**Hand-over after the visit: double-sided tracked stunt racer**

The customer moulds plastic construction toys and wants an app-controlled tracked stunt racer, sold as a kit for children of eight and up. It is for living rooms: the child drives it at a wall, it climbs, falls on its back and drives on. One face should look like an open buggy, the other like a pickup truck. Whichever face is up must be seen above the tracks from the side. After a flip nobody should have to touch it.

- **Volume:** 30,000 kits a year.
- **Size, either face up:** within 300 mm long, 200 mm wide and 150 mm high. Mass up to 1.0 kg.
- **Driving:** at least 0.8 m/s on a hard floor, turning on the spot, a steady 15° ramp, and 5 mm door strips.
- **Electrical rating, as in the rest of their range:** 7.4 V, 9 W, 18 minutes a charge. It charges from a 5 V micro-USB lead. Phone control must reach 10 m.
- **Fits their existing system:** 8 mm hole pitch and layer spacing, 4.9 mm round holes, 4.8 mm cross-shaped shafts. Pieces must come apart again by hand.
- **Surroundings:** dry, indoors, carpet and hard floor, with repeated falls.
- **Standards:** EN 71-1 and EN 62115. Cells must be out of reach without a tool, yet replaceable.

The target is €30 ex works, packed. They will pay for new tools only where existing shapes won't do, and they want no function that the child won't notice.

Two limits on their side. Moving cores in their tools travel only square to the tool's axes, never at a slant. Their assembly bench is small, so it can close up only a few small units, and the child has to build everything else.

## Design

## What a flip asks for

At 0.9 kg the racer weighs 0.9 × 9.81 = 8.8 N. The cases that size it are:

- **15° ramp, steady:** 8.8 × sin 15° = 2.3 N of track pull, plus track losses.
- **Wall climb, short:** a pull above the whole weight, 8.8 N.
- **Landing:** the whole weight on one bogie, times an impact factor still to be worked out.
- **Either face up:** the lower face clears the floor while the upper one stands above the tracks.

## One body, two heights

The last case decides the layout. A body fixed between the tracks can't stand above them on both faces and still clear the floor on both. So the body has to move.

| Choice | Alternative | Why it loses |
|---|---|---|
| Body swings 15.5° on a hinge above the sprocket axle, held by springs past centre | Third gear motor to move it | Adds a motor, a bridge and gears to a €30 kit |
| Motors lengthwise, bevel gears to the sprockets | Motors in line with the sprocket axles | Two 55.8 mm motors need 112 mm. There are 88 mm between the side beams. One more hole each side makes 104 mm; two make the racer over 200 mm wide |
| Snap-together links | Moulded rubber belt | Needs a large tool of its own, and its length can't be altered. One link tool serves all 96 places |

Each side has a yellow shock absorber between side frame and body. It is 40.6 mm long with the buggy up, 43.1 mm with the truck up and 35.9 mm on centre, where it would shut at 35 mm. The spring rate is 79,000 × 0.6⁴ / (8 × 6.2³ × 7) = 0.77 N/mm. That gives 4.8 N with the buggy up and 2.9 N with the truck up. At the weaker end, two springs on an 88 mm lever hold 0.50 N·m. If the body is a third of the weight, 100 mm ahead of the hinge, it needs 0.29 N·m.

The price of this is that weight alone doesn't swing the body. The drop at the end of a flip must do it. From standing on end to lying on its back, the racer's middle falls about (269 − 132) / 2 = 68 mm. The two thirds of the weight outside the body then bring 8.8 × 2/3 × 68 = 400 mJ. Pressing both springs from 43.1 mm to the centre, where each gives 2.9 + 0.77 × 7.2 = 8.4 N, takes (2.9 + 8.4) × 7.2 = 81 mJ. A racer that is laid gently on its back by hand still needs a push from that hand.

Raised tails would hit the floor when the racer rears up with the truck on top, and tails that fold would stay down until a hand sets them. So both are fixed flat along the buggy's lower long beams, each on two pins with a 3-hole beam between. The end of an exhaust lies √(14.1² + 27.4²) = 30.8 mm from the sprocket axle, within the track's 34.4 mm. That takes an exhaust of 18 mm, as one of 23 mm would leave only 1 mm. With the body in either position it clears the rear tie by at least 5 mm. The price is that the buggy has no raised exhausts.

## Pull and speed at the sprocket

Each track has its own size 130 brushed motor: 10 mN·m stalled, 9,500 rpm. Two planetary stages of 4:1 and bevels of 12 and 20 teeth give 16 × 20/12 = 26.7:1.

- **Speed:** 9,500 / 26.7 = 356 rpm. With 14 teeth at 12 mm pitch the track runs at 1.0 m/s.
- **Stall:** 0.010 × 26.7 × 0.7 = 0.187 N·m. With 0.6 Ω in the supply the current falls from 1.5 to 1.34 A, which leaves 0.166 N·m. At a 26.96 mm radius that is 6.2 N a track, 12.3 N in all.
- **Steady:** a quarter of the stall torque, 0.047 N·m, or 3.5 N in all. The ramp takes 2.3 N.

The sprocket's acetal cross axle is the slender piece in this path. Taken as thin strips, it sees 166 × 1.84 / 16 = 19 N/mm² in shear at stall. Acetal yields at about 37 N/mm² in shear, but the cross's sharp inner corners and repeated stalls aren't in that sum and must be added. It runs dry in the beams' round holes on both sides of the sprocket. The bevel crown has its own 7 mm journal in a sleeve of the drive frame, close behind its teeth.

Steering is by the difference between the tracks. On a hard floor the racer stands on the straight of about 50 mm between the two bogies. The road wheels load it at its two ends. With friction of 0.8, turning on the spot takes 0.8 × 8.8 × 50 / 2 = 176 N·mm, or 1.5 N a track at 120 mm track spacing. Steady pull is 1.7 N a track.

## Wheels that work upside down

Each side carries the same arms above and below: four arms, eight bogies and sixteen road wheels in all. One black shock absorber a side pushes its two arms apart against stop pins, which halves the number of springs. At rest it gives 0.77 × 5.6 = 4.3 N. An arm lifts by 4.9°, which raises the rear bogie 7 mm. The front bogie stands over the arm's pivot, so it only rocks.

There is no tensioner; the number of links sets the slack. Small horns on each link run inside the wheel rims and guide the track.

## Shared tools, no slanted cores

| Pieces | Material | Process and what it asks |
|---|---|---|
| Beams, frames, sprockets, idlers | ABS | Injection moulded, parted at half thickness, 1° draft toward both faces |
| Body panels | ABS | Injection moulded; skins of 1.3 to 1.6 mm, open behind |
| Road wheels, connectors, shock bodies, motor covers, battery box | ABS | Injection moulded; slides where holes run across the opening direction |
| Pins, axles, track links, shock rods, motor noses, exhausts | Acetal | Injection moulded; pins lie in the parting face, slides core their bores |
| Track pads, roller tyres | TPE | Moulded; the pad's soft barb is stripped off its core |
| Ring gear, carriers, bevel crown | PA6 | Injection moulded |
| Planets, bevel pinions | Acetal | Injection moulded; they run against PA6 or steel |
| Motor pinion | 42CrMo4 | Metal injection moulded, reamed for the 2 mm shaft |
| Lenses | PC | Injection moulded |
| Springs | Spring steel | Coiled from 0.6 mm wire |
| Circuit board | FR4 | Printed circuit, populated |

Thousands of kits share the tools, so moulding suits every plastic piece. The cost aim also shapes the body: one handed pair of wedge panels serves as both the buggy's tails and the truck's side fairings.

The tool limit shows at the bumper. Its corner connectors bend by 45°, and a proper socket in the slanted arm would need a slanted core. The unused outer socket is cored along one of the tool's axes instead, and ends short.

Friction pins have ribs of 4.98 mm in the 4.9 mm holes. Their lips are low beads, ramped on both sides, so that joints pull apart again.

## Bought parts and leads

The motors, screws, foam, connectors, switch and two 550 mAh lithium cells are bought. The cells share a screwed box with the board, which carries a Bluetooth receiver, a bridge for each motor and a balancing charger. A thermistor between the cells stops charging below 0 and above 45 °C. Each motor has one flat two-core lead, knotted inside its cover, that plugs into the box.

## Built from the middle outward

The bench closes the motors, shock absorbers and box. The child then:

1. seats the bevel crowns in the drive frame, then fits the motors, load bed and ties;
2. builds the body layer by layer and pins its hinge blocks to the ties;
3. adds the left side frame, sprocket and axle, then the box and plugs, then the right side;
4. snaps the links round the wheels and presses in the pads.

The lid has two screws and faces the truck's side, so board and cells, which are soldered together, can be changed in place as a set.

## Check against the brief

| Target | Verdict |
|---|---|
| 300 × 200 × 150 mm | Met: 208 + 34.4 + 26.6 = 269 mm long, 175 mm over the side covers, about 132 mm high with the truck up |
| 1.0 kg | 0.9 kg estimated; to be weighed |
| Upper face above the tracks | Met once the body has swung: the roof rollers stand about 20 mm above the tracks |
| Drives on untouched after a flip | The tails are fixed, 3.6 mm inside the tracks, and need no hand. The drop of a flip brings 400 mJ against the springs' 81 mJ; whether it always swings the body is to be tested. Laid gently on its back by hand, the body needs a push |
| Wall climb | 12.3 N against 8.8 N; grip to be tested |
| 0.8 m/s | 1.0 m/s at 9,500 rpm; to be tested under load |
| 15° ramp | 3.5 N against 2.3 N leaves 1.2 N for losses; to be tested |
| Turning on the spot | 1.5 N of 1.7 N a track on a hard floor leaves 0.2 N for losses, which must be worked out; short turns can draw on 6.2 N. Carpet to be tested |
| 5 mm strip | 7 mm of travel at the rear bogies; to be tested. With the truck up, the exhausts clear the floor by about 26 mm, but the buggy's roof clears it by only 11 mm. With the buggy up, the truck's fairings clear it by about 9 mm |
| 7.4 V, 9 W, 18 min | 7.4 × 0.55 = 4.1 Wh lasts 27 min at 9 W; to be tested |
| USB charging | Met: 5 V micro-B socket |
| 10 m range | To be tested |
| 8 mm system, apart by hand | Sizes met: 8 mm pitch, 4.8 mm shafts, 4.9 mm holes (4.1 mm for shoulder pins only); pull-out force to be tested |
| EN 71-1, EN 62115 | Cells are behind screws, and are replaced together with the board; to be tested |
| Repeated falls | Not shown: impact loads on arms, axles and hinge pins to be calculated, then drop-tested |
| New tools only where needed | Open: the customer must say which shapes exist already |
| €30 | Not costed; pieces, bench work and packing must be priced before tools are ordered |

Three weak spots remain. The motors can't bear a lasting stall and rely on their PTCs, whose trip time must be matched to the windings. The track has no tensioner to take up wear, so the slack at which it jumps a tooth must be calculated. The gears and axles have no seals, so carpet fluff can get in; the bevels need a cover.

design.py (build123d, millimetres) builds the pieces and their assembly, and ends with product, the parts list, where each made piece names the folder of its shop programs. Part 1 of 3:

FILE: design.py
"""Double-sided tracked stunt racer, built from a pin-and-beam kit.

x runs from the nose to the tail, y from the left side to the right, z up.
"""

import math
from dataclasses import dataclass, replace
from functools import cache
from itertools import groupby, pairwise

from build123d import *


# The building system: every hole, pin and axle mates with those of the usual 8 mm technical bricks
GRID = 8
BEAM_W, BEAM_T, THIN_T = 7.4, 7.8, 3.8
HOLE_D, RECESS_D, RECESS_H = 4.9, 6.2, 0.8
POCKET, POCKET_H = [(-1, 2.7), (0, 1.3), (1, 2.7)], 2  # cored between two holes
AXLE_D = 4.8
AXLE, CROSS = (AXLE_D, 1.84), (4.76, 1.8)  # diameter and arms of an axle and of its hole: 0.04 tight on all four ribs, as the hubs bear no more
PIN_D, PIN_BORE, PIN_SLOT, PIN_SLOT_L = 4.8, 3.1, 1.2, 6.2
COLLAR_D, COLLAR_H, HEAD_H = 5.9, 1.5, 0.7
GATE_ROOM = 0.5  # an axle is short by this at its gate, so that the vestige clears the floor of a socket
LIP_D, LIP_W, LIP_CREST = 5.3, 2.6, 0.1  # a low bead with a ramp on both sides, as a kit comes apart again: each leg gives 0.23, at 2 % of strain
FRICTION_D, FRICTION_BAND, FRICTION_SPAN = 4.98, (1.3, 1.9), (2.2, 6.8)  # four ribs of a friction pin are 0.08 tight in the hole; grey and tan pins have none
STEM_D, BAR_D, TUBE_D = 4.98, 3.18, 7.9  # the stem of a pad is 0.08 tight in its link, and a bar in the bore of a pin
BEAD_D, BEAD_W, MIDDLE_SLOT = 5.04, 1.6, (0.8, 9)  # the middle piece of a long pin clicks over a still lower bead, beside a closed slot
STUD_BORE, STUD_SLOT_L = 2.4, 7  # a pin on a piece of ABS or PC has thicker walls and longer legs
SHOULDER = 0.8  # by which the split end of a shoulder pin, and its hole, are thinner than usual
GRIP = 2.9  # the length of a cross hole, from the parting face or from its floor, that has no draft
END_PLAY = 0.1  # by which each face stays inside its cell of the grid
DRAFT, DEEP_DRAFT, POCKET_DRAFT, SHUT_DRAFT = 1, 0.7, 3, 4  # an edge along which steel shuts on steel leans most
SLOPE = math.tan(math.radians(DRAFT))

# Running gear. Places are counted in holes: (along x, up z) from the middle of the side beams; layers are counted across y
IDLER_AT, SPROCKET_AT = (-13, 0), (13, 0)
INNER, TRACK, OUTER = 6, 7.5, 9  # layers of the inner beam, the middle of a track and the outer beam
SPROCKET_TEETH, SPROCKET_D, IDLER_TEETH, IDLER_D = 14, 55.6, 10, 40.6
WHEEL_W, WHEEL_WALL, WHEEL_WEB, NOTCH_D, HUB_D = 15.6, 1.6, 2.4, 5, 23.4
DISH_D, DISH_RIM = 24, 1.3
ARM_AT, ARM_ANGLE = (-5, 2), 4.47  # the arm lies against its stop pin
ARM_PATH = [(0, 2), (0, 0), (9, 0), (10.2, 1.6)]
ARM_STOP_AT, ARM_TRAVEL = (-2, 3), 4.9
ARM_GUIDE_HOLE, ARM_GUIDE_W, ARM_GUIDE_REACH, ARM_GUIDE_T = 8, 7, 10, 2
BOGIE_TILTS, BOGIE_SWING, BOGIE_REACH = (12, -4.5), 15, 2
TUBES_AT, YOKE_AT, COVER_AT = (-9, 8), 9, 47
COVER_L, COVER_W, COVER_RIDGE, COVER_HEIGHTS, COVER_STUDS, COVER_SCOOP = 32, 14, 6, (3, 9.4, 11.6), (-9, 7), 2.5
COVER_SHOULDER, VENT_OUTLINE, VENT_FLOOR = 15, [(-15, 0.7), (3, 0.7), (3, 2), (-15, 5.4)], [(-16, 3.1), (2, 7)]

# Track
LINKS, LINK_PITCH, LINK_W, LINK_L = 48, 12, 38, 11.2
LINK_UNDER, LINK_PLATE, LINK_RIB, RIB_W = 3, 2, 1, 1.2  # the plate's underside lies LINK_UNDER above the hinges
PEG_D, CLIP_BORE, CLIP_MOUTH, KNUCKLE_D = 2.2, 2.4, 1.6, 4.5
BORE_AT = (LINK_PITCH - CLIP_BORE + PEG_D) / 2  # set back by the play, so that the taut track has the pitch of the wheels
CHEEK_W, CLIP_W, CLIP_AT, GUIDE_AT, GUIDE_T, GUIDE_DROP = 3, 2.1, 2.8, 4.7, 1, 1.2
HORN_AT, HORN_H, HORN_FOOT, HORN_TOP = 10.8, 2.6, (7, 1.1), (3.6, 0.8)  # these run 0.2 inside the rims of the road wheels
PAD_AT, PAD_D, PAD_TOP_D, PAD_H = 8, 8.4, 6.4, 2.2
BARB_D, BARB_H, PAD_CORE = 5.5, 1.4, 2
HINGE_PITCH, LINK_BEND, LINK_LIFT, TRACK_GAP = LINK_PITCH - 0.03, (-8, 60), 20, 0.1  # the pegs lie a little back in their clips
TRACK_CURVES = [(103.5, 180), (96.5, 100), (89, 100), (83, 120)]  # where the track meets each road wheel, and the radius of its bend there
TREAD = LINK_UNDER + LINK_PLATE + LINK_RIB

# Shock absorber: 44 between its eyes when free, 35 when shut
SHOCK_FREE, SHOCK_SHUT, SHOCK_D, SHOCK_BODY_L = 44, 35, 7.6, 22
ROD_D, ROD_SEAT, ROD_L, LUG_SPAN, LUG_L, LUG_T = 3, 4.8, 30, 4.4, 2, 1.4  # the body guides the rod over 6 mm
SPRING_D, SPRING_WIRE, SPRING_COILS, ARM_SPRING_FREE, TOGGLE_SPRING_FREE = 6.8, 0.6, 7, 22, 20

# Gear motor: two planetary stages of 4 : 1, then bevel gears of 20 : 12
MOTOR_LAYER, MOTOR_FACE, MOTOR_L, MOTOR_W, MOTOR_R, MOTOR_WALL = 2, 83.9, 55.8, 23.8, 3, 1.4
MODULE, SUN_TEETH, RING_TEETH, GEAR_W, BACKLASH = 0.5, 12, 36, 3, 0.08
PLANET_AT = MODULE * SUN_TEETH
STAGE_RATIO = 1 + RING_TEETH / SUN_TEETH
STAGES, CAN_FACE, GEAR_GAP = (-17.8, -13.1), -19.7, 0.2  # where each stage's gears begin, behind the motor's face
KNURL_D, PLANET_BORE, PLANET_PEG, CARRIER_D, CARRIER_T, OUTPUT_D = 2.02, 2.3, 2.2, 16.4, 1.3, 7.4
MOTOR_SCREWS, MOTOR_SCREW_L, MOTOR_SCREW_SEAT = [(8.9, 8.9), (-8.9, -8.9)], 25, -3
CAN_D, CAN_FLATS, CAN_L, CAN_CAP, CAN_BOSS_D, CAN_BOSS_H, REAR_BOSS_D, REAR_BOSS_H = 20.1, 15.1, 25, 5, 6.1, 1.6, 9.9, 2.3  # size 130
SHAFT_D, SHAFT_L, SHAFT_OUT = 2, 38, 9.4  # its shaft stands out at both ends
FOAM_D, FOAM_BORE, FOAM_T, FOAM_SQUEEZE = 10, 4, 1.5, 0.5  # a foam washer presses the motor onto its seat
SPIGOT_D, SPIGOT_WALL, SPIGOT_H, DOWEL_L, DOWEL_SLOT = 20.5, 1.2, 1.5, 2, 0.4  # the nose is centred in the ring gear, with 0.1 of play
MOTOR_DOWELS = [(x, -y) for x, y in MOTOR_SCREWS]
TERMINALS_AT, TERMINAL_L, LEAD_EXIT = 6.6, 3, -51.5
BEVEL_MODULE, PINION_TEETH, CROWN_TEETH, BEVEL_BACK = 1, 12, 20, 11.9
PINION_WEB, CROWN_WEB, RIM_T = 10.9, 7.9, 1
JOURNAL_D, JOURNAL_L, CROWN_HUB_D = 7.05, 7, 8.8  # the crown runs in a sleeve of the drive frame, close behind its teeth
SLEEVE_D, SLEEVE_BORE, SLEEVE_FROM = 9.8, JOURNAL_D + 0.2, GRID * MOTOR_LAYER + BEVEL_BACK + GEAR_GAP
SCREW_D, SCREW_HEAD_D, SCREW_CLEAR, SCREW_PILOT, PILOT_DEPTH = 2.2, 4.2, 2.4, 1.75, 10
STALL_TORQUE, STALL_AMPS, GEAR_EFFICIENCY, ROTOR_RPM = 0.01, 1.5, 0.7, 9500
VOLTS, SUPPLY_OHMS = 7.4, 0.6  # of the cells, the fuse, the transistors and the leads
PEAK_AMPS = VOLTS / (VOLTS / STALL_AMPS + SUPPLY_OHMS)
DRIVE_RATIO = STAGE_RATIO**2 * CROWN_TEETH / PINION_TEETH

# Battery and receiver box, drawn with its face up; in the vehicle it faces the truck's side
BOX_AT, BOX_W, BOX_L, BOX_R, BOX_WALL, BOX_FILLET = 12, 31.8, 55.8, 3.2, 1.6, 0.8
BOX_FLOOR, BOX_SEAM, BOX_FACE, FLOOR_T, BOX_SCREW_SEAT = -16, 10.3, 16.9, 2, 14.7
RAIL_HOLES, RAIL_NECK = 3 * GRID, 17
BOARD_W, BOARD_L, BOARD_T, BOARD_R, BOX_SCREWS, BOX_SCREW_L = 28, 52, 1.6, 1, [(0, -22.5), (0, 22.5)], 13
SOCKETS_AT, USB_AT, SWITCH_AT, LAMP_AT, CELL_PADS_AT = [(10, -16), (10, 16)], (9.5, 0), (-8.5, 15), (-10.9, -22.5), [(5.4, -22), (8.7, -22), (12, -22)]
SOCKET, PLUG, USB, SWITCH, SWITCH_TRAVEL, SWITCH_LEGS = (4.5, 5.9, 6), (3.3, 4.7, 6.5), (2.8, 7.6, 6), (4.4, 8.6, 4.7), 2, 8.2
LEVER_H, PLUG_SEAT = 4, 1.5
CELL, TAPE_T = (25, 36, 8), 0.6
CHARGE_LAMP_AT, THERMISTOR_PADS_AT = (-5.2, 22.5), [(-8.6, 22.6), (-11.4, 22.6)]
THERMISTOR, THERMISTOR_AT = (3.6, 6, 0.5), (-8.5, 17.2)  # it lies between the two cells, beside the tape
BED_AT, BED_HOLES = (10, -2), (11, 9)

# Body. It swings about HINGE_AT, so that the face which lies up stands clear of the tracks; its places are counted with the truck's face up
HINGE_AT, BODY_TILT = (13, 3), 15.5
HINGE_LAYER, TIES_AT = 2, 2  # its blocks stand on two ties, that far before and behind the sprocket's axle
TOGGLE_FOOT, TOGGLE_HEAD = (-9, 0), (-4, -2)
NOSE_AT, STRUT_AT, WALL_AT, SPINE, TRUCK_ROOF = (-14, -4), (-10, -4), -3, 4, -9
SLOPE_AT, SLOPE_ANGLE = (-6, 1), 40
MIRROR_AT, DOOR_FOOT, PILLAR_FOOT = (-9, -4), (-8, -5), (-12, -5)
STAY_FOOT, STAY_TOP = (-5, -4), (-5, -2)  # a stay ties each base beam to the mount of its panel, so that cab and nose can't turn on the rear wall
ROLLER_D, ROLLER_HUB_D, TYRE_BORE = 14.4, 10, 9.7
ROOF_AT, ROOF_L, ROOF_WIDE_L, ROOF_W, ROOF_RISE, ROOF_R, ROOF_EDGE, ROOF_LIP, ROOF_LUGS = 4, 103, 76, 23.6, 10.5, 146, 1.4, 3.2, (-3, 3)
ROOF_T, ROOF_LIP_END = 1.6, BEAM_W / 2 + 0.2  # the lips run out above the spine
FAIRING_AT, FAIRING_LUGS, FAIRING_BOSS, FAIRING_DROP = 1, (2, 4), (11, 12.6), 16
WEDGE_HOLES, WEDGE_AXIS = (20, 28), 0.7  # the holes of a wedge panel lie that far behind its mouth, and its tube that far outside the middle of its lug
TAIL_AT = (9, 3)  # the tails lie flat along the keel, so that their exhausts stay within the tracks and above the rear tie
BUMPER_BEND, LEVER_ANGLE, SKIN, ROOT_R, CORNER_R = 45, -70, 1.3, 0.7, 1.2

LOW = (Align.CENTER, Align.CENTER, Align.MIN)
HIGH = (Align.CENTER, Align.CENTER, Align.MAX)
SOCKET_END = 1.5 * GRID - END_PLAY  # from the eye of a connector to the mouth of its socket


def step(start, angle, length):
    """The point that lies a length away from start, at that angle."""
    return start[0] + length * math.cos(math.radians(angle)), start[1] + length * math.sin(math.radians(angle))


def turned(point, angle, about=(0, 0)):
    return step(step(about, angle, point[0]), angle + 90, point[1])


def bearing(start, end):
    return math.degrees(math.atan2(end[1] - start[1], end[0] - start[0]))


def mm(spot):
    return GRID * spot[0], GRID * spot[1]


def seat_radius(teeth, pitch=LINK_PITCH):
    """Where the hinges of the track lie on a wheel."""
    return pitch / 2 / math.sin(math.pi / teeth)


ARM_HOLES = [turned(hole, ARM_ANGLE, ARM_AT) for hole in ARM_PATH]
BOGIES_AT, ARM_SHOCK_AT = (ARM_HOLES[0], ARM_HOLES[3]), ARM_HOLES[2]
WHEELS_AT = [step(at, tilt, way * BOGIE_REACH) for at, tilt in zip(BOGIES_AT, BOGIE_TILTS) for way in (-1, 1)]
TOGGLE_TOP = turned((TOGGLE_HEAD[0] - HINGE_AT[0], TOGGLE_HEAD[1] - HINGE_AT[1]), -BODY_TILT, HINGE_AT)
ARM_SHOCK_L, TOGGLE_L = 2 * GRID * ARM_SHOCK_AT[1], GRID * math.dist(TOGGLE_FOOT, TOGGLE_TOP)
NOSE_ANGLE = 2 * math.degrees(math.asin(1 / 4))  # beams of 4, 4 and 2 holes' length form the nose
NOSE_TOP = step(NOSE_AT, NOSE_ANGLE, 4)
SLOPE_FOOT = step(SLOPE_AT, SLOPE_ANGLE, -4)


# ---------------------------------------------------------------- Features that the pieces share

@cache
def cross(size):
    """The section of a cross axle, or of its hole."""
    diameter, arm = size
    with BuildSketch() as section:
        Rectangle(diameter, arm)
        Rectangle(arm, diameter)
        Circle(diameter / 2, mode=Mode.INTERSECT)
    return section.sketch


@cache
def cross_bar(size, length):
    with BuildPart() as bar:
        extrude(cross(size), length / 2, both=True)
    return bar.part


@cache
def cross_mouth(length):
    """The part of a cross hole that widens by its draft, from z = 0 down."""
    with BuildPart() as mouth:
        for depth in (0, length):
            with BuildSketch(Plane.XY.offset(-depth)):
                add(cross(tuple(size + 2 * depth * SLOPE for size in CROSS)))
        loft(ruled=True)
    return mouth.part


@cache
def cross_hole():
    """A cross hole along z through a beam, formed by both halves of the mould."""
    with BuildPart() as hole:
        add(cross_bar(CROSS, 2 * GRIP))
        with Locations((0, 0, -GRIP), Location((0, 0, GRIP), (0, 180, 0))):
            add(cross_mouth(GRID))
    return hole.part


@cache
def cross_socket(depth):
    """A blind cross hole from z = 0 up, formed by one half."""
    with BuildPart() as socket:
        with Locations((0, 0, depth - GRIP / 2)):
            add(cross_bar(CROSS, GRIP))
        with Locations((0, 0, depth - GRIP)):
            add(cross_mouth(depth - GRIP + 1))
    return socket.part


def drafted(outline, thick):
    """A slab about z = 0 that has draft toward both faces."""
    with BuildPart() as slab:
        extrude(outline, thick / 2, taper=DRAFT)
        mirror(about=Plane.XY)
    return slab.part


def rounded_box(length, width, radius):
    with BuildSketch() as outline:
        RectangleRounded(length, width, radius)
    return outline.sketch


def turned_part(profile):
    """A round solid about z from a profile of (radius, z). A third number is the radius with which that corner is rounded."""
    with BuildPart() as solid:
        with BuildSketch(Plane.XZ) as section:
            Polygon(*(corner[:2] for corner in profile), align=None)
            for r, z, blend in (corner for corner in profile if corner[2:]):
                fillet(section.vertices().sort_by_distance((r, z, 0))[0], blend)
        revolve(axis=Axis.Z)
    return solid.part


@cache
def pin_hole(thick, flare=0, less=0):
    """A pin hole along z, with the recess for a collar or lip in both faces. A flare gives its bore draft; less makes it narrower."""
    bore, recess = (HOLE_D - less) / 2, (RECESS_D - less) / 2
    half = [(0, thick / 2 + 1), (recess + 0.06, thick / 2 + 1), (recess, thick / 2 - RECESS_H), (bore + flare, thick / 2 - RECESS_H)]
    return turned_part([(r, -z) for r, z in half] + [(bore, 0)] * (flare > 0) + half[::-1])


@cache
def pockets(thick):
    """The four pockets between two holes that lie along x."""
    with BuildPart() as four:
        with BuildSketch(Plane.XY.offset(thick / 2)):
            Polygon(*POCKET, align=None)
        extrude(amount=-min(POCKET_H, thick / 4), taper=POCKET_DRAFT)
        mirror(about=Plane.XZ)
        mirror(about=Plane.XY)
    return four.part


def along(path):
    """All holes on a path whose corners are counted in holes, in mm."""
    holes = [mm(path[0])]
    for a, b in pairwise(path):
        holes += [step(mm(a), bearing(a, b), GRID * k) for k in range(1, round(math.dist(a, b)) + 1)]
    return holes


def strip(*paths, width=BEAM_W):
    with BuildSketch() as outline:
        for a, b in (leg for path in paths for leg in pairwise(path)):
            with Locations(((a[0] + b[0]) * GRID / 2, (a[1] + b[1]) * GRID / 2)):
                SlotCenterToCenter(GRID * math.dist(a, b), width, rotation=bearing(a, b))
    return outline.sketch


def beam(*paths, thick=BEAM_T, crosses=(), narrow=(), blank=None):
    """A beam with pin holes along its paths; at the given places it has cross holes, or narrow ones for shoulder pins."""
    rows = [along(path) for path in paths]
    holes = {(round(x, 3), round(y, 3)) for row in rows for x, y in row} - {mm(spot) for spot in (*crosses, *narrow)}
    with BuildPart() as part:
        add(blank or drafted(strip(*paths), thick))
        with Locations(*sorted(holes)):
            add(pin_hole(thick), mode=Mode.SUBTRACT)
        for spot in crosses:
            with Locations(mm(spot)):
                add(cross_hole(), mode=Mode.SUBTRACT)
        for spot in narrow:
            with Locations(mm(spot)):
                add(pin_hole(thick, less=SHOULDER), mode=Mode.SUBTRACT)
        gaps = [(a, b) for row in rows for a, b in pairwise(row)]
        with Locations(*[Location(((a[0] + b[0]) / 2, (a[1] + b[1]) / 2), bearing(a, b)) for a, b in gaps]):
            add(pockets(thick), mode=Mode.SUBTRACT)
    return part.part


def straight(holes):
    return beam([(0, 0), (holes - 1, 0)])


def frame_blank(long, wide, corner=BEAM_W / 2):
    """An open frame about the origin; long and wide are counted in holes."""
    with BuildPart() as blank:
        add(drafted(rounded_box(GRID * (long - 1) + BEAM_T, GRID * (wide - 1) + BEAM_T, corner), BEAM_T))
        with BuildSketch():
            RectangleRounded(GRID * (long - 1) - BEAM_T, GRID * (wide - 1) - BEAM_T, 0.5)
        extrude(amount=BEAM_T / 2, taper=-DRAFT, mode=Mode.SUBTRACT)
        split(bisect_by=Plane.XY)
        mirror(about=Plane.XY)
    return blank.part


@cache
def side_recess():
    """The inner recess of a hole across the bar of a frame. It is open toward both faces."""
    with BuildPart() as recess:
        with BuildSketch():
            with Locations((RECESS_H - BEAM_T / 2 - 1, 0)):
                Rectangle(2, RECESS_D + 0.2)
        extrude(amount=BEAM_T / 2, taper=-DRAFT)
        mirror(about=Plane.XY)
    return recess.part


@cache
def side_hole():
    """A pin hole along x through the bar of a frame, whose window lies at -x."""
    with BuildPart() as hole:
        add(pin_hole(BEAM_T), rotation=(0, 90, 0))
        add(side_recess())
    return hole.part


@cache
def eye():
    with BuildSketch() as outline:
        Circle(BEAM_W / 2)
    return drafted(outline.sketch, BEAM_T)


@cache
def socket_arm():
    """The arm of a connector along x, with the cross hole for an axle."""
    with BuildPart() as arm:
        with BuildSketch(Plane.YZ):
            Circle(BEAM_W / 2 - 0.1)
        extrude(amount=SOCKET_END)
        with Locations(Location((SOCKET_END, 0, 0), (0, 90, 0))):
            add(cross_bar(CROSS, 2 * BEAM_T), mode=Mode.SUBTRACT)
    return arm.part


def connector(*angles):
    with BuildPart() as part:
        add(eye())
        with Locations(*[Rot(0, 0, angle) for angle in angles]):
            add(socket_arm())
        add(pin_hole(BEAM_T), mode=Mode.SUBTRACT)
    return part.part


# ---------------------------------------------------------------- Beams and frames

def make_beam_2():
    return straight(2)


def make_beam_3():
    return straight(3)


def make_beam_5():
    return straight(5)


def make_beam_7():
    return straight(7)


def make_beam_8():
    return straight(8)


def make_beam_9():
    return straight(9)


def make_beam_11():
    return straight(11)


def make_beam_12():
    return straight(12)


def make_beam_13():
    return straight(13)


def make_beam_15():
    return straight(15)


def make_ring():
    with BuildPart() as ring:
        add(eye())
        add(pin_hole(BEAM_T), mode=Mode.SUBTRACT)
    return ring.part


def make_strut():
    return beam([(0, 0), (2, 0)], crosses=[(2, 0)])


def make_angle_2x4():
    return beam([(3, 0), (0, 0), (0, 1)])


def make_angle_3x5():
    return beam([(4, 0), (0, 0), (0, 2)])


def make_thin_angle():
    return beam([(2, 0), (0, 0), (0, 2)], thick=THIN_T, crosses=[(2, 0)])


def make_crank():
    return beam([(0, 0), (1, 0), (1, 1), (2, 1)])


def make_tee():
    return beam([(0, -ARM_AT[1]), (0, ARM_AT[1])], [(0, 0), (2, 0)])


def make_arm():
    return beam(ARM_PATH, narrow=[ARM_PATH[2]])


def make_bogie_beam():
    with BuildPart() as part:
        add(beam([(-BOGIE_REACH, 0), (BOGIE_REACH, 0)], thick=THIN_T, crosses=[(0, 0)]))
        with Locations((0, 0, THIN_T / 2), (0, 0, -THIN_T / 2)):
            Cylinder(RECESS_D / 2, 2 * RECESS_H, mode=Mode.SUBTRACT)  # for the head of the axle
    return part.part


def make_side_frame():
    return beam([(-3, -2), (3, -2), (3, 2), (-3, 2), (-3, -2)], blank=frame_blank(7, 5))


YOKE_HOLES = [(2.5, 0, 0), (-2.5, 0, 180)] + [(i - 1.5, s, 90 * s) for s in (1, -1) for i in range(4)]  # place, and the way in which the hole looks out
YOKE_CORNERS = [(x, s, 90 * s) for s in (1, -1) for x in (-2.5, 2.5)]  # these holes are blind
DRIVE_FRAME_HOLES = [(5 * s, k, 90 - 90 * s) for s in (1, -1) for k in (-1, 1)] + [(i, 2 * s, 90 * s) for s in (1, -1) for i in (-3, -2, -1, 1, 2, 3)]


def make_yoke():
    blind_hole = split(pin_hole(BEAM_T), Plane.XY.offset(RECESS_H - BEAM_T / 2 + 0.2))
    with BuildPart() as yoke:
        with BuildSketch(Plane.XZ):  # two bars with round ends, and a square block between them at each end
            SlotCenterToCenter(5 * GRID, BEAM_T - END_PLAY)
        extrude(amount=2 * GRID, both=True)
        add(drafted(rounded_box(7 * GRID, BEAM_T, 1), BEAM_T))
        add(frame_blank(6, 3, corner=0.3), mode=Mode.INTERSECT)
        with Locations(*[Location(mm(spot), spot[2]) for spot in YOKE_HOLES]):
            add(side_hole(), mode=Mode.SUBTRACT)
        with Locations(*[Location(mm(spot), spot[2]) for spot in YOKE_CORNERS]):
            add(blind_hole, rotation=(0, 90, 0), mode=Mode.SUBTRACT)
    return yoke.part


def sleeve_bore():
    """The bearing of a bevel crown, along x. It widens outward by its draft."""
    with BuildPart() as bore:
        with Locations(Plane.YZ.offset(SLEEVE_FROM)):
            Cone(SLEEVE_BORE / 2, SLEEVE_BORE / 2 + 3 * GRID * SLOPE / 2, 3 * GRID, align=LOW)
    return bore.part


def make_drive_frame():
    length = 5 * GRID + BEAM_T / 2 - SLEEVE_FROM
    with BuildPart() as sleeve:
        with Locations((SLEEVE_FROM + length / 2, 0, 0)):
            Cylinder(SLEEVE_D / 2, 2 * length, rotation=(0, 90, 0))
            add(drafted(rounded_box(length - 0.02, 2 * SLEEVE_D, 1), 2 * SLEEVE_D), mode=Mode.INTERSECT)
    with BuildPart() as frame:
        add(frame_blank(11, 5))
        with PolarLocations(0, 2):
            add(sleeve.part)
            add(sleeve_bore(), mode=Mode.SUBTRACT)
        with Locations(*[mm((i, k)) for i in (-5, -4, 0, 4, 5) for k in (-2, 2)]):
            add(pin_hole(BEAM_T), mode=Mode.SUBTRACT)
        with Locations(*[Location(mm(spot), spot[2]) for spot in DRIVE_FRAME_HOLES]):
            add(side_hole(), mode=Mode.SUBTRACT)
    return frame.part


def make_hinge_block():
    """It bridges the two ties of the drive frame, and carries the body's hinge one hole above its own middle."""
    with BuildSketch() as outline:
        RectangleRounded(2 * GRID * TIES_AT + BEAM_W, BEAM_T, 0.5)
        add(strip([(0, 0), (0, 1)]))
        fillet(outline.vertices().filter_by_position(Axis.Y, 0, GRID / 2).filter_by_position(Axis.X, -GRID / 2, GRID / 2), 2)
    with BuildPart() as block:
        add(drafted(outline.sketch, BEAM_T))
        with Locations((-GRID, 0), (0, 0), (GRID, 0), (0, GRID)):
            add(pin_hole(BEAM_T), mode=Mode.SUBTRACT)
        with GridLocations(2 * GRID * TIES_AT, 0, 2, 1):
            add(pin_hole(BEAM_T), rotation=(90, 0, 0), mode=Mode.SUBTRACT)
    return block.part


def make_load_bed():
    long, wide = BED_HOLES
    with BuildPart() as bed:
        add(drafted(rounded_box(GRID * (long - 1) + BEAM_W, GRID * (wide - 1) + BEAM_W, BEAM_W / 2), BEAM_T))
        with GridLocations(GRID, GRID, long, wide):
            add(pin_hole(BEAM_T, 0.035), mode=Mode.SUBTRACT)
        with BuildSketch(Plane.XY.offset(BEAM_T / 2), -Plane.XY.offset(-BEAM_T / 2)):
            with GridLocations(GRID, GRID, long - 1, wide - 1):
                Rectangle(3, 3, rotation=45)
        extrude(amount=-POCKET_H, taper=POCKET_DRAFT, mode=Mode.SUBTRACT)
    return bed.part


# ---------------------------------------------------------------- Pins, axles and connectors

@cache
def friction_ribs():
    """The four ribs of a friction pin in one hole, which lies from z = 0 up."""
    (start, end), (near, far), foot = FRICTION_SPAN, FRICTION_BAND, PIN_D / 2 - 0.1
    with BuildPart() as ribs:
        add(turned_part([(0, start), (foot, start), (FRICTION_D / 2, start + 0.6), (FRICTION_D / 2, end - 0.6), (foot, end), (0, end)]))
        with BuildSketch():
            with GridLocations(0, near + far, 1, 2):
                Rectangle(GRID, far - near)
        extrude(amount=GRID, mode=Mode.INTERSECT)
    return ribs.part


@cache
def pin_end(friction=True, less=0, bore=PIN_BORE, slot=PIN_SLOT_L):
    """The split end of a pin, one hole long, from z = 0 up. Its lips snap into the far recess, and a pull cams them out; less makes it thinner."""
    tip, shank, lip = GRID - END_PLAY, (PIN_D - less) / 2, (LIP_D - less) / 2
    crest = tip - RECESS_H + lip - shank  # the back of the lip rises at 45 degrees from the floor of the recess
    with BuildPart() as end:
        add(turned_part([(0, crest - 0.5), (lip - 0.5, crest - 0.5), (lip, crest), (lip, crest + LIP_CREST), (shank - 0.05, tip), (0, tip)]))
        Box(LIP_W, GRID, 3 * GRID, mode=Mode.INTERSECT)
        add(turned_part([(0, 0), (shank, 0), (shank, tip - 0.4), (shank - 0.2, tip), (0, tip)]))
        if friction:
            add(friction_ribs())
        Cylinder((bore - less) / 2, 3 * GRID, mode=Mode.SUBTRACT)
        with BuildSketch(Plane.YZ):
            with Locations((0, tip)):
                SlotOverall(2 * slot, PIN_SLOT, rotation=90)
        extrude(amount=GRID, both=True, mode=Mode.SUBTRACT)
    return end.part


@cache
def long_end(friction=True):
    """A split end that is two holes long, from z = 0 up. The first piece on it lies trapped behind the second, so its bead need hold no load."""
    (start, end), floor, foot = MIDDLE_SLOT, GRID - END_PLAY - RECESS_H, PIN_D / 2 - 0.1
    with BuildPart() as pin:
        add(turned_part([(0, floor - 0.2), (foot, floor - 0.2), (BEAD_D / 2, floor + 0.15), (BEAD_D / 2, floor + RECESS_H), (foot, end), (0, end)]))
        Box(BEAD_W, GRID, 3 * GRID, mode=Mode.INTERSECT)
        Cylinder(PIN_D / 2, GRID, align=LOW)
        if friction:
            add(friction_ribs())
        Cylinder(PIN_BORE / 2, 3 * GRID, mode=Mode.SUBTRACT)
        with Locations((0, 0, GRID)):
            add(pin_end(friction))
        with BuildSketch(Plane.YZ):
            with Locations((0, (start + end) / 2)):
                SlotOverall(end - start, PIN_SLOT, rotation=90)
        extrude(amount=GRID, both=True, mode=Mode.SUBTRACT)
    return pin.part


def collar():
    with BuildPart() as ring:
        Cylinder(COLLAR_D / 2, COLLAR_H)
        Hole(PIN_BORE / 2)
        split(bisect_by=Plane.XZ.offset(-LIP_D / 2))  # a flat sinks the gate
    return ring.part


def short_pin(friction):
    with BuildPart() as pin:
        add(pin_end(friction))
        mirror(about=Plane.XY)
        add(collar())
    return pin.part


def make_pin():
    return short_pin(friction=True)


def make_smooth_pin():
    return short_pin(friction=False)


def long_pin(friction):
    with BuildPart() as pin:
        with Locations((0, 0, -GRID / 2)):
            add(collar())
            add(long_end(friction))
            add(pin_end(friction), rotation=(0, 180, 0))
    return pin.part


def make_long_pin():
    return long_pin(friction=True)


def make_smooth_long_pin():
    return long_pin(friction=False)


def make_head_pin():
    with BuildPart() as pin:
        with Locations((0, 0, GRID)):
            Cylinder(3.4, 2.4, align=LOW)
            Cylinder(PIN_BORE / 2, GRID, mode=Mode.SUBTRACT)
            add(long_end(), rotation=(0, 180, 0))
    return pin.part


def shoulder_pin(holes):
    """The eye of a shock absorber turns under its head. Its thin end passes that eye freely, and snaps into the last piece."""
    top, root = holes * GRID / 2 - END_PLAY, (1 - holes / 2) * GRID
    with BuildPart() as pin:
        with Locations(Location((0, 0, root), (0, 180, 0))):
            add(pin_end(False, SHOULDER))
        with Locations((0, 0, top)):
            Cylinder(PIN_D / 2, top - root + RECESS_H, align=HIGH)
            Cylinder(COLLAR_D / 2, HEAD_H, align=HIGH)
        with Locations((0, PIN_D / 2 + 0.1, top)):  # a flat sinks the gate
            Box(GRID, GRID, 2 * HEAD_H, align=(Align.CENTER, Align.MIN, Align.CENTER), mode=Mode.SUBTRACT)
        Cylinder((PIN_BORE - SHOULDER) / 2, holes * GRID, mode=Mode.SUBTRACT)
    return pin.part


def make_shoulder_pin_2():
    return shoulder_pin(2)


def make_shoulder_pin_3():
    return shoulder_pin(3)


def axle(holes):
    top = GRID * holes / 2 - END_PLAY
    foot = GATE_ROOM - top
    with BuildPart() as part:
        add(cross_bar(AXLE, 2 * top))
        add(turned_part([(0, foot), (2, foot), (3, foot + 1), (3, top - 1), (2, top), (0, top)]), mode=Mode.INTERSECT)  # lead-in
    return part.part


def make_axle_2():
    return axle(2)


def make_axle_3():
    return axle(3)


def make_axle_4():
    return axle(4)


def make_axle_5():
    return axle(5)


def make_axle_7():
    return axle(7)


def make_head_axle_3():
    with BuildPart() as part:
        add(axle(3))
        with Locations((0, 0, 1.5 * GRID - END_PLAY)):
            Cylinder(COLLAR_D / 2, RECESS_H, align=HIGH)
    return part.part


def make_axle_pin():
    with BuildPart() as pin:
        add(axle(2))
        split(bisect_by=Plane.XY)
        add(pin_end(), rotation=(0, 180, 0))
        Cylinder(COLLAR_D / 2, RECESS_H, align=HIGH)
    return pin.part


def make_arm_guide():
    """It is pinned into the arm. Its finger slides behind the side frame, so that the arm is held sideways near its far end too."""
    side, neck = ARM_GUIDE_W / 2, GRID + END_PLAY
    with BuildSketch() as outline:
        Polygon((side, END_PLAY), (side, neck + ARM_GUIDE_T), (-ARM_GUIDE_REACH, neck + ARM_GUIDE_T), (-ARM_GUIDE_REACH, neck), (-side, neck), (-side, END_PLAY), align=None)
        fillet(outline.vertices().sort_by_distance((-side, neck, 0))[0], 0.3)
    with BuildPart() as guide:
        add(drafted(outline.sketch, ARM_GUIDE_W), rotation=(90, 0, 0))
        with Locations(Rot(0, 0, 90)):
            Cylinder(COLLAR_D / 2, COLLAR_H)
            Cylinder(PIN_BORE / 2, 3 * GRID, mode=Mode.SUBTRACT)
            add(pin_end(), rotation=(0, 180, 0))
    return guide.part


def make_half_pin():
    with BuildPart() as pin:
        add(pin_end(), rotation=(0, 180, 0))
        Cylinder(COLLAR_D / 2, COLLAR_H)
        Cylinder(PIN_BORE / 2, COLLAR_H, mode=Mode.SUBTRACT)
    return pin.part


def make_eye_pin():
    with BuildPart() as pin:
        add(eye())
        with BuildSketch(Plane.YZ.offset(GRID / 2)):
            Circle(COLLAR_D / 2)
        extrude(amount=-GRID / 2)
        with Locations(Location((GRID / 2, 0, 0), (0, 90, 0))):
            add(pin_end())
        add(pin_hole(BEAM_T), mode=Mode.SUBTRACT)
    return pin.part


def make_half_bush():
    r, h = BEAM_W / 2, THIN_T / 2
    with BuildPart() as bush:
        add(turned_part([(0, -h), (r, -h), (r, -0.9), (r - 0.4, -0.4), (r - 0.4, 0.4), (r, 0.9), (r, h), (0, h)]))
        add(cross_bar(CROSS, GRID), mode=Mode.SUBTRACT)
    return bush.part


def make_tube():
    end, seat = GRID - END_PLAY, COLLAR_D / 2 + 0.05
    half = [(HOLE_D / 2, end - RECESS_H), (seat, end - RECESS_H), (seat, end), (TUBE_D / 2, end)]
    with BuildPart() as tube:
        add(turned_part(half + [(r, -z) for r, z in half[::-1]]))
        with BuildSketch(Plane.XZ):
            Rectangle(LIP_W + 0.3, 2 * (RECESS_H + END_PLAY))  # the lips of both pins snap into this window
        extrude(amount=GRID, both=True, mode=Mode.SUBTRACT)
    return tube.part


def make_joiner():
    with BuildPart() as joiner:
        Cylinder(BEAM_W / 2 - 0.1, GRID + BEAM_T)
        add(cross_bar(CROSS, 3 * GRID), mode=Mode.SUBTRACT)
    return joiner.part


def make_end_connector():
    return connector(0)


def make_through_connector():
    return connector(0, 180)


BENT_AXIS = Vector(*step((0, 0), 180 - BUMPER_BEND, 1))
BENT_MOUTH = Plane(BENT_AXIS * SOCKET_END, (0, 0, 1), BENT_AXIS)


def make_bent_connector():
    with BuildPart() as socket:  # no slide runs at a slant, so the unused cross socket runs along x and ends short, inside the arm's wall
        with BuildSketch(BENT_MOUTH):
            add(cross(CROSS))
        extrude(amount=GRID, dir=(1, 0, 0))
        with Locations(BENT_MOUTH):
            Cylinder(AXLE_D / 2 + 0.2, 2 * BEAM_T, mode=Mode.INTERSECT)
    with BuildPart() as part:
        add(connector(0))
        with BuildSketch(BENT_MOUTH):
            Circle(BEAM_W / 2 - 0.1)
        extrude(amount=-SOCKET_END)
        add([socket.part, pin_hole(BEAM_T)], mode=Mode.SUBTRACT)
    return part.part


def cross_block(holes, *branches):
    """A short beam along x; a further pin hole at the origin runs across the others."""
    with BuildSketch() as outline:
        add(strip([(0.5, 0), (holes, 0)], *branches))
        Rectangle(GRID, BEAM_W, align=(Align.MIN, Align.CENTER))
    with BuildPart() as block:
        add(drafted(outline.sketch, BEAM_T))
        Cylinder(BEAM_T / 2, BEAM_W - 0.2, rotation=(90, 0, 0))
        add(pin_hole(BEAM_W), rotation=(90, 0, 0), mode=Mode.SUBTRACT)
    return block.part


def make_corner_block():
    with BuildPart() as block:
        add(cross_block(2))
        with Locations((GRID, 0), (2 * GRID, 0)):
            add(pin_hole(BEAM_T), mode=Mode.SUBTRACT)
        with Locations((1.5 * GRID, 0)):
            add(pockets(BEAM_T), mode=Mode.SUBTRACT)
    return block.part


def make_door_block():
    """A corner block with a further eye, which holds the foot of the truck's door."""
    with BuildPart() as block:
        add(cross_block(2, [(1, 0), (1, -1)]))
        with Locations((GRID, 0), (2 * GRID, 0), (GRID, -GRID)):
            add(pin_hole(BEAM_T), mode=Mode.SUBTRACT)
        with Locations((1.5 * GRID, 0), Location((GRID, -GRID / 2), 90)):
            add(pockets(BEAM_T), mode=Mode.SUBTRACT)
    return block.part


def make_steering_block():
    with BuildPart() as block:
        add(cross_block(1))
        with Locations((GRID, 0)):
            add(cross_hole(), mode=Mode.SUBTRACT)
        with BuildSketch(Plane.YZ.offset(GRID + AXLE_D / 2 + 0.3)):
            add(cross(AXLE))
        extrude(amount=GRID)
    return block.part


# ---------------------------------------------------------------- Running gear

def toothed_wheel(teeth, diameter):
    """A track wheel about z. The knuckles of the links lie in the notches of its middle band."""
    rim = seat_radius(teeth) - NOTCH_D / 2 - 0.2
    inner, half, lean = rim - WHEEL_WALL, WHEEL_W / 2, WHEEL_W / 2 * SLOPE
    web = [(inner - lean, WHEEL_WEB / 2, 1.5), (HUB_D / 2 + 0.6, WHEEL_WEB / 2, 1), (HUB_D / 2, BEAM_T / 2, 0.5)]
    with BuildSketch() as band:
        Circle(diameter / 2)
        with PolarLocations(seat_radius(teeth), teeth):
            Circle(NOTCH_D / 2, mode=Mode.SUBTRACT)
            Polygon(step((0, 0), -112, NOTCH_D / 2), (2, -3.5), (2, 3.5), step((0, 0), 112, NOTCH_D / 2), align=None, mode=Mode.SUBTRACT)  # flared flanks
    with BuildPart() as wheel:
        extrude(band.sketch, BEAM_T / 2, taper=DRAFT)
        Cylinder(inner + 0.3, GRID, mode=Mode.SUBTRACT)
        add(turned_part([(0, 0), (rim, 0), (rim - lean, half, 0.7), (inner, half, 0.6), *web, (0, BEAM_T / 2)]))
        mirror(about=Plane.XY)
        with PolarLocations(GRID, 6):
            add(pin_hole(BEAM_T), mode=Mode.SUBTRACT)
        add(cross_hole(), mode=Mode.SUBTRACT)
    return wheel.part


def make_sprocket():
    return toothed_wheel(SPROCKET_TEETH, SPROCKET_D)


def make_idler():
    return toothed_wheel(IDLER_TEETH, IDLER_D)


def make_dish():
    r, hub, h = DISH_D / 2, BEAM_W / 2, THIN_T / 2
    with BuildPart() as dish:
        with BuildSketch(Plane.XZ):
            with BuildLine():
                Polyline((r, DISH_RIM - h), (r, -h), (r - 1.6, -h), (r - 1.8, 0.5 - h), (hub + 0.3, h - 1.7), (hub, -h), (0, -h), (0, h), (hub, h))
                RadiusArc((hub, h), (r, DISH_RIM - h), 28)
            make_face()
        revolve(axis=Axis.Z)
        add(cross_bar(CROSS, GRID), mode=Mode.SUBTRACT)
    return dish.part


def link_outline():
    with BuildSketch() as outline:
        Rectangle(LINK_L, LINK_W)
        with Locations((-LINK_PITCH / 2, CLIP_AT), (-LINK_PITCH / 2, -CLIP_AT)):
            Rectangle(KNUCKLE_D + 2.8, 2 * CLIP_AT - CHEEK_W, mode=Mode.SUBTRACT)  # lets the neighbour's clips pass
    return outline.sketch


def knuckle(way):
    """The side of a knuckle, from the hinge at x = way * LINK_PITCH / 2 up to the plate."""
    x, r = way * LINK_PITCH / 2, KNUCKLE_D / 2
    with BuildSketch() as side:
        with Locations((x, 0)):
            Circle(r)
        with BuildLine():
            Polyline((x - way * r, 0), (way * LINK_L / 2, 0), (way * LINK_L / 2, LINK_UNDER), (x - way * (r + 0.2), LINK_UNDER), close=True)
        make_face()
    return side.sketch


def guide_horn():
    """It keeps the track under the road wheels. Its ends and its outer face slope, and lead the wheel's rim in."""
    with BuildPart() as horn:
        for size, drop in ((HORN_FOOT, 0), (HORN_TOP, HORN_H)):
            with BuildSketch(Plane.XY.offset(LINK_UNDER - drop)):
                with Locations((0, HORN_AT + drop * SLOPE)):
                    Rectangle(*size, align=(Align.CENTER, Align.MIN))
        loft(ruled=True)
    return horn.part


def make_track_link():
    edge, top = LINK_L / 2 - RIB_W, LINK_UNDER + LINK_PLATE
    with BuildPart() as link:
        with BuildSketch(Plane.XY.offset(LINK_UNDER)):
            add(link_outline())
        extrude(amount=LINK_PLATE)
        with BuildSketch(Plane.XY.offset(top)):
            with Locations((-edge, 12), (edge, 12)):
                Rectangle(RIB_W, LINK_W - 24)
            with Locations((0, PAD_AT)):
                Circle(HOLE_D / 2 + RIB_W)
            for way in (1, -1):  # a V from the hole to the edge
                with Locations((way * 1.55, 13.8)):
                    Rectangle(RIB_W, 9.6, rotation=way * 14)
            with Locations((edge, 2.5), (0, 2.5)):
                Rectangle(RIB_W, 5)
            mirror(about=Plane.XZ)
        extrude(amount=LINK_RIB)
        with Locations((0, PAD_AT, top), (0, -PAD_AT, top)):
            Cylinder(HOLE_D / 2, GRID, mode=Mode.SUBTRACT)
        with BuildSketch(Plane.XZ):
            add(knuckle(-1))
        extrude(amount=CHEEK_W / 2, both=True)
        with Locations((-LINK_PITCH / 2, 0, 0)):
            Cylinder(PEG_D / 2, 2 * CLIP_AT + CLIP_W, rotation=(90, 0, 0))
        with BuildSketch(Plane.XZ.offset(CLIP_AT), Plane.XZ.offset(-CLIP_AT)):
            add(knuckle(1))
            with Locations((BORE_AT, 0)):
                Circle(CLIP_BORE / 2, mode=Mode.SUBTRACT)
                Rectangle(CLIP_MOUTH, KNUCKLE_D, align=(Align.CENTER, Align.MAX), mode=Mode.SUBTRACT)
        extrude(amount=CLIP_W / 2, both=True)
        with BuildSketch(Plane.XZ.offset(GUIDE_AT), Plane.XZ.offset(-GUIDE_AT)):  # these straddle the teeth of the wheels
            Polygon((-1.4, -GUIDE_DROP), (1.4, -GUIDE_DROP), (2.6, LINK_UNDER), (-2.6, LINK_UNDER), align=None)
        extrude(amount=GUIDE_T / 2, both=True)
        with PolarLocations(0, 2):
            add(guide_horn())
    return link.part


def make_track_pad():
    stem = LINK_PLATE + LINK_RIB
    barb = [(0, -stem - BARB_H), (HOLE_D / 2 - 0.2, -stem - BARB_H), (BARB_D / 2, -stem - 0.5), (BARB_D / 2, -stem), (STEM_D / 2, -stem)]  # catches under the link's plate
    with BuildPart() as pad:
        add(turned_part([*barb, (STEM_D / 2, 0), (PAD_D / 2, 0), (PAD_D / 2, 0.6), (PAD_TOP_D / 2, PAD_H, 1.6), (0, PAD_H)]))
        Cone(PAD_CORE / 2 + 0.05, PAD_CORE / 2 - 0.05, stem + BARB_H, align=HIGH, mode=Mode.SUBTRACT)
    return pad.part


def make_shock_rod():
    with BuildPart() as rod:
        add(eye())
        with BuildSketch(Plane.XY):
            Polygon((0, 0), (ROD_L, 0), (ROD_L, ROD_D / 2), (ROD_SEAT + 1.2, ROD_D / 2), (ROD_SEAT + 1, 2.6), (ROD_SEAT, 2.6), (ROD_SEAT, SHOCK_D / 2), (ROD_SEAT - 1.2, SHOCK_D / 2), (ROD_SEAT - 1.6, 1.9), (0, 1.9), align=None)
        revolve(axis=Axis.X)
        with Locations((ROD_L - LUG_L / 2, 0, 0)):
            Box(LUG_L, LUG_SPAN, LUG_T)  # passes the keyhole, and locks behind it with a quarter turn
        add(pin_hole(BEAM_T), mode=Mode.SUBTRACT)
    return rod.part


def shock_keyhole():
    with BuildSketch(Plane.YZ) as keyhole:
        Circle(ROD_D / 2 + 0.06)
        Rectangle(LUG_T + 0.2, LUG_SPAN + 0.2)
    return keyhole.sketch


SHOCK_WINDOW = (4.8, SHOCK_FREE - ROD_L + LUG_L)  # the lugs of the rod run from one end to the other


def shock_window(side):
    with BuildPart() as window:
        with BuildSketch(Plane.XZ):
            with Locations((sum(SHOCK_WINDOW) / 2, 0)):
                Rectangle(SHOCK_WINDOW[1] - SHOCK_WINDOW[0], LUG_SPAN + 0.25)
        extrude(amount=-side * 3 * GRID, taper=-DRAFT)
    return window.part


def make_shock_body():
    with BuildPart() as body:
        add(eye())
        with BuildSketch(Plane.YZ):
            RectangleRounded(SHOCK_D - 1.2, SHOCK_D, 1.4)  # flats keep the window's edges blunt
        extrude(amount=SHOCK_BODY_L)
        add([shock_window(1), shock_window(-1)], mode=Mode.SUBTRACT)
        with Locations((SHOCK_WINDOW[1] - 1, 0, 0)):
            add(extrude(shock_keyhole(), SHOCK_BODY_L, mode=Mode.PRIVATE), mode=Mode.SUBTRACT)
        add(pin_hole(BEAM_T), mode=Mode.SUBTRACT)
    return body.part


def spring_length(shock_length):
    return round(shock_length - SHOCK_BODY_L - ROD_SEAT, 2)


def spring(shock_length):
    with BuildPart() as coil:
        with BuildSketch():
            Circle(SPRING_D / 2)
            Circle(SPRING_D / 2 - SPRING_WIRE, mode=Mode.SUBTRACT)
        extrude(amount=spring_length(shock_length))
    return coil.part


def make_arm_spring():
    return spring(ARM_SHOCK_L)


def make_toggle_spring():
    return spring(TOGGLE_L)

def cover_section(wall):
    """Across the side cover: upright sides, and round shoulders up to the ridge."""
    side, ridge = COVER_W / 2 - wall, COVER_RIDGE / 2 - wall
    with BuildSketch(Plane.YZ) as section:
        with BuildLine():
            Polyline((0, 0), (side, 0), (side - 0.1, 3))
            RadiusArc((side - 0.1, 3), (ridge, 12), -COVER_SHOULDER)
            Polyline((ridge, 12), (0, 12), (0, 0))
        make_face()
        mirror(about=Plane.YZ)
    return section.sketch


def cover_form(wall, under):
    """The side cover's outside, or with a wall the room in it; under lowers the curved top."""
    half, (thin, middle, thick) = COVER_L / 2, (h - under for h in COVER_HEIGHTS)
    start, end = wall - half, half - wall - COVER_SCOOP * (wall > 0)
    with BuildPart() as form:
        with BuildSketch(Plane.XZ):
            with BuildLine():
                ThreePointArc((start + 0.1, thin), (0, middle), (end - 0.2, thick))
                Polyline((end - 0.2, thick), (end, 0), (start, 0), (start + 0.1, thin))
            make_face()
        extrude(amount=COVER_W, both=True)
        extrude(cover_section(wall), COVER_L, both=True, mode=Mode.INTERSECT)
    return form.part


def above_vent_floor(wall):
    """All that lies above the ramp which is the floor of the cover's vents, or above the underside of its wall."""
    (start, low), (end, high) = VENT_FLOOR
    with BuildPart() as wedge:
        with BuildSketch(Plane.XZ):
            Polygon((start, low - wall), (end + wall, high - wall), (end + wall + 0.3, 2 * GRID), (start, 2 * GRID), align=None)
        extrude(amount=COVER_W, both=True)
    return wedge.part


def cover_outside():
    with BuildPart() as vents:  # two wedges with a rib between them
        with BuildSketch():
            Polygon(*VENT_OUTLINE, align=None)
        extrude(amount=COVER_W, taper=-DRAFT)
        mirror(about=Plane.XZ)
        add(above_vent_floor(0), mode=Mode.INTERSECT)
    with BuildPart() as outside:
        add(cover_form(0, 0))
        add(vents.part, mode=Mode.SUBTRACT)
    return outside.part


def cover_scoop():
    """The air intake in the thick end."""
    with BuildPart() as scoop:
        with Locations((COVER_L / 2 - COVER_SCOOP, 0, 0)):
            add(extrude(cover_section(SKIN), COVER_L, dir=(1, 0, 0), mode=Mode.PRIVATE))
        with Locations((0, 0, SKIN)):
            Box(4 * COVER_L, COVER_W, COVER_HEIGHTS[2] - 2 * SKIN - 0.3, align=LOW, mode=Mode.INTERSECT)
    return scoop.part


def stud():
    """A split pin from z = 0 down, which is moulded onto a piece."""
    with BuildPart() as pin:
        add(pin_end(bore=STUD_BORE, slot=STUD_SLOT_L), rotation=(0, 180, 0))
        Cone(STUD_BORE / 2 + 0.1, STUD_BORE / 2, GRID, align=HIGH, mode=Mode.SUBTRACT)
    return pin.part


def make_side_cover():
    with BuildPart() as room:
        add(cover_form(SKIN, 2.2))
        add(above_vent_floor(SKIN), mode=Mode.SUBTRACT)
        with Locations(*[(x, 0) for x in COVER_STUDS]):
            Cone(COLLAR_D / 2 - 0.1, COLLAR_D / 2 + 0.1, COVER_HEIGHTS[2], align=LOW, mode=Mode.SUBTRACT)
    with BuildPart() as cover:
        add(cover_outside())
        add(room.part, mode=Mode.SUBTRACT)
        add(cover_scoop(), mode=Mode.SUBTRACT)
        for x, top in zip(COVER_STUDS, (3, 8)):
            with Locations((x, 0, 0)):
                add(stud(), rotation=(0, 0, 90))
                Cone(STUD_BORE / 2, STUD_BORE / 2 - 0.2, top, align=LOW, mode=Mode.SUBTRACT)
    return cover.part


# ---------------------------------------------------------------- Gear motor and bevel gears

def tooth(module, teeth, root, tip, play):
    """An involute tooth of 20 degrees on the x axis, from the root radius to the tip; play thins it at the pitch circle."""
    pitch = module * teeth / 2
    base = pitch * math.cos(math.radians(20))
    involute = lambda r: math.tan(a := math.acos(base / max(r, base))) - a
    half = lambda r: math.degrees((math.pi * module / 2 - play) / (2 * pitch) + involute(pitch) - involute(r))
    foot = max(base, root)
    flank = [step((0, 0), -half(r), r) for r in (foot, (foot + tip) / 2, tip)]
    back = [(x, -y) for x, y in flank[::-1]]
    sunk = step((0, 0), -half(foot), min(root, foot) - module / 2)
    with BuildSketch() as outline:
        with BuildLine():
            ThreePointArc(*flank)
            Line(flank[2], back[0])
            ThreePointArc(*back)
            Polyline(back[2], (sunk[0], -sunk[1]), sunk, flank[0])
        make_face()
    return outline.sketch


@cache
def gear_outline(teeth, dedendum, addendum, play):
    pitch = MODULE * teeth / 2
    with BuildSketch() as outline:
        Circle(pitch - dedendum)
        with PolarLocations(0, teeth):
            add(tooth(MODULE, teeth, pitch - dedendum, pitch + addendum, play))
    return outline.sketch


def sun_outline():
    return gear_outline(SUN_TEETH, 1.2 * MODULE, 0.9 * MODULE, BACKLASH / 2)


def small_gear(bore):
    with BuildPart() as gear:
        extrude(sun_outline(), GEAR_W)
        Hole(bore / 2)
    return gear.part


def make_motor_pinion():
    return small_gear(SHAFT_D)


def make_planet():
    return small_gear(PLANET_BORE)


def carrier_plate(thick):
    """The plate lies above z = 0, and its three pegs reach down through the planets."""
    with BuildPart() as carrier:
        Cylinder(CARRIER_D / 2, thick, align=LOW)
        with PolarLocations(PLANET_AT, 3):
            Cylinder(PLANET_PEG / 2, GEAR_W, align=HIGH)
        chamfer(carrier.edges().group_by(Axis.Z)[0], 0.3)
    return carrier.part


def make_first_carrier():
    with BuildPart() as carrier:
        add(carrier_plate(CARRIER_T))
        with BuildSketch(Plane.XY.offset(CARRIER_T)):
            add(sun_outline())
        extrude(amount=GEAR_W + GEAR_GAP)
        Hole(SHAFT_D / 2 + 0.05)  # runs on the end of the motor's shaft
    return carrier.part


OUTPUT_FOOT = STAGES[1] + GEAR_W + GEAR_GAP


def make_output_carrier():
    plate, top = -OUTPUT_FOOT - BEAM_T - GEAR_GAP, -OUTPUT_FOOT - GEAR_GAP
    with BuildPart() as carrier:
        add(carrier_plate(plate))
        Cone(OUTPUT_D / 2 + 0.05, OUTPUT_D / 2 + 0.05 - top * SLOPE, top, align=LOW)
        with Locations(Location((0, 0, top), (0, 180, 0))):
            add(cross_socket(BEAM_T - GEAR_GAP), mode=Mode.SUBTRACT)
    return carrier.part


def motor_outline(inset=0):
    return rounded_box(MOTOR_W - 2 * inset, MOTOR_W - 2 * inset, MOTOR_R - inset)


def dowel(hole):
    """A peg from z = 0 down for a hole of that diameter."""
    r = hole / 2 - 0.05
    return turned_part([(0, 0), (r, 0), (r - 0.03, 0.4 - DOWEL_L), (r - 0.3, -DOWEL_L), (0, -DOWEL_L)])


def nose_spigot():
    """Four arcs from z = 0 down, between the pin holes."""
    outer, inner = SPIGOT_D / 2, SPIGOT_D / 2 - SPIGOT_WALL
    with BuildPart() as spigot:
        add(turned_part([(inner, 0), (outer, 0), (outer - 0.02, 0.3 - SPIGOT_H), (outer - 0.3, -SPIGOT_H), (inner + 0.05, -SPIGOT_H)]))
        with BuildSketch():
            Rectangle(MOTOR_W, RECESS_D + 0.4)
            Rectangle(RECESS_D + 0.4, MOTOR_W)
        extrude(amount=-SPIGOT_H - 0.1, taper=-DRAFT, mode=Mode.SUBTRACT)
    return spigot.part


def make_motor_nose():
    with BuildPart() as nose:
        add(drafted(motor_outline(), BEAM_T))
        journal = [(0, BEAM_T / 2), (OUTPUT_D / 2 + 0.2, BEAM_T / 2), (OUTPUT_D / 2 + 0.1, 2)]
        add(turned_part([(r, -z) for r, z in journal] + journal[::-1]), mode=Mode.SUBTRACT)
        with PolarLocations(GRID, 4):
            add(pin_hole(BEAM_T), mode=Mode.SUBTRACT)
        with BuildSketch(Plane.XY.offset(BEAM_T / 2)):  # the screws' heads lie in notches at two corners
            with Locations(*[(x + math.copysign(2, x), y + math.copysign(2, y)) for x, y in MOTOR_SCREWS]):
                RectangleRounded(SCREW_HEAD_D + 4.2, SCREW_HEAD_D + 4.2, SCREW_HEAD_D / 2 + 0.1)
        extrude(amount=MOTOR_SCREW_SEAT, mode=Mode.SUBTRACT)
        with Locations(*MOTOR_SCREWS):
            Hole(SCREW_CLEAR / 2)
        with Locations((0, 0, -BEAM_T / 2)):  # cored from behind
            with GridLocations(10.4, 10.4, 2, 2):
                Cone(1.6, 1.4, BEAM_T - MOTOR_WALL, align=LOW, mode=Mode.SUBTRACT)
            add(nose_spigot())
            with Locations(*MOTOR_DOWELS):
                add(dowel(SCREW_CLEAR))
        with Locations(*[(x, y, BEAM_T / 2) for x, y in MOTOR_DOWELS]):  # and the two other corners from the front
            Cone(1.5, 1.7, BEAM_T - MOTOR_WALL, align=HIGH, mode=Mode.SUBTRACT)
    return nose.part


def make_ring_gear():
    """Its origin lies where the can's face seats."""
    length, floor = -BEAM_T - CAN_FACE, STAGES[0] - GEAR_GAP - CAN_FACE
    with BuildPart() as ring:
        with Locations((0, 0, length / 2)):
            add(drafted(motor_outline(), length))
        with BuildSketch(Plane.XY.offset(floor)):
            add(gear_outline(RING_TEETH, 0.56 * MODULE, 1.15 * MODULE, -BACKLASH / 2), rotation=180 / RING_TEETH)
        extrude(amount=length, mode=Mode.SUBTRACT)
        with Locations((0, 0, STAGES[1] + GEAR_W - CAN_FACE)):  # its mouth takes the spigot of the nose
            Cone(SPIGOT_D / 2 + 0.03, SPIGOT_D / 2 + 0.3, length, align=LOW, mode=Mode.SUBTRACT)
        Hole(CAN_BOSS_D / 2 + 0.05)
        with GridLocations(0, CAN_FLATS + MOTOR_WALL + 0.05, 1, 2):  # these bear on the can's flats, and keep it from turning
            Box(GRID, MOTOR_WALL, 2.8, align=HIGH)
        with Locations(*MOTOR_SCREWS):
            Hole(SCREW_CLEAR / 2)
        with Locations(*MOTOR_DOWELS):  # these nest in two corners of the cover
            add(dowel(2 * (MOTOR_R - MOTOR_WALL)))
        with BuildSketch(Plane.XY.offset(length)):  # the dowels of the nose only clock it, so their holes are slots toward the middle
            with Locations(*MOTOR_DOWELS):
                SlotCenterToCenter(DOWEL_SLOT, SCREW_CLEAR, rotation=bearing(*MOTOR_DOWELS))
        extrude(amount=floor - length, taper=DEEP_DRAFT, mode=Mode.SUBTRACT)
    return ring.part


MOTOR_COVER_L = MOTOR_L + CAN_FACE


def motor_cover_outside():
    with BuildPart() as outside:
        extrude(motor_outline(), -MOTOR_COVER_L, taper=DEEP_DRAFT)
        fillet(outside.edges().group_by(Axis.Z)[0], 1.5)
    return outside.part


def lead_slot():
    with BuildPart() as slot:
        with BuildSketch(Plane.XZ.offset(MOTOR_W / 2 - 3)):
            with Locations((0, LEAD_EXIT - CAN_FACE)):
                SlotOverall(5, 1.8)
        extrude(amount=3 * GRID)
    return slot.part


def make_motor_cover():
    deep = MOTOR_COVER_L - MOTOR_WALL
    with BuildPart() as room:
        extrude(motor_outline(MOTOR_WALL), -deep, taper=DEEP_DRAFT)
        with Locations(*MOTOR_SCREWS):
            Cone(2.6, 2.22, deep, align=HIGH, mode=Mode.SUBTRACT)
        seat, outer = FOAM_SQUEEZE - FOAM_T - REAR_BOSS_H - CAN_L, FOAM_D / 2 - 0.5  # a sleeve bears on the foam washer, and clears the end of the shaft
        inner = outer - MOTOR_WALL
        add(turned_part([(inner - 0.1, -deep), (outer + 0.1, -deep), (outer, seat), (inner, seat)]), mode=Mode.SUBTRACT)
    with BuildPart() as cover:
        add(motor_cover_outside())
        add(room.part, mode=Mode.SUBTRACT)
        with Locations(*MOTOR_SCREWS):
            Hole(SCREW_PILOT / 2, PILOT_DEPTH)
        add(lead_slot(), mode=Mode.SUBTRACT)
    return cover.part
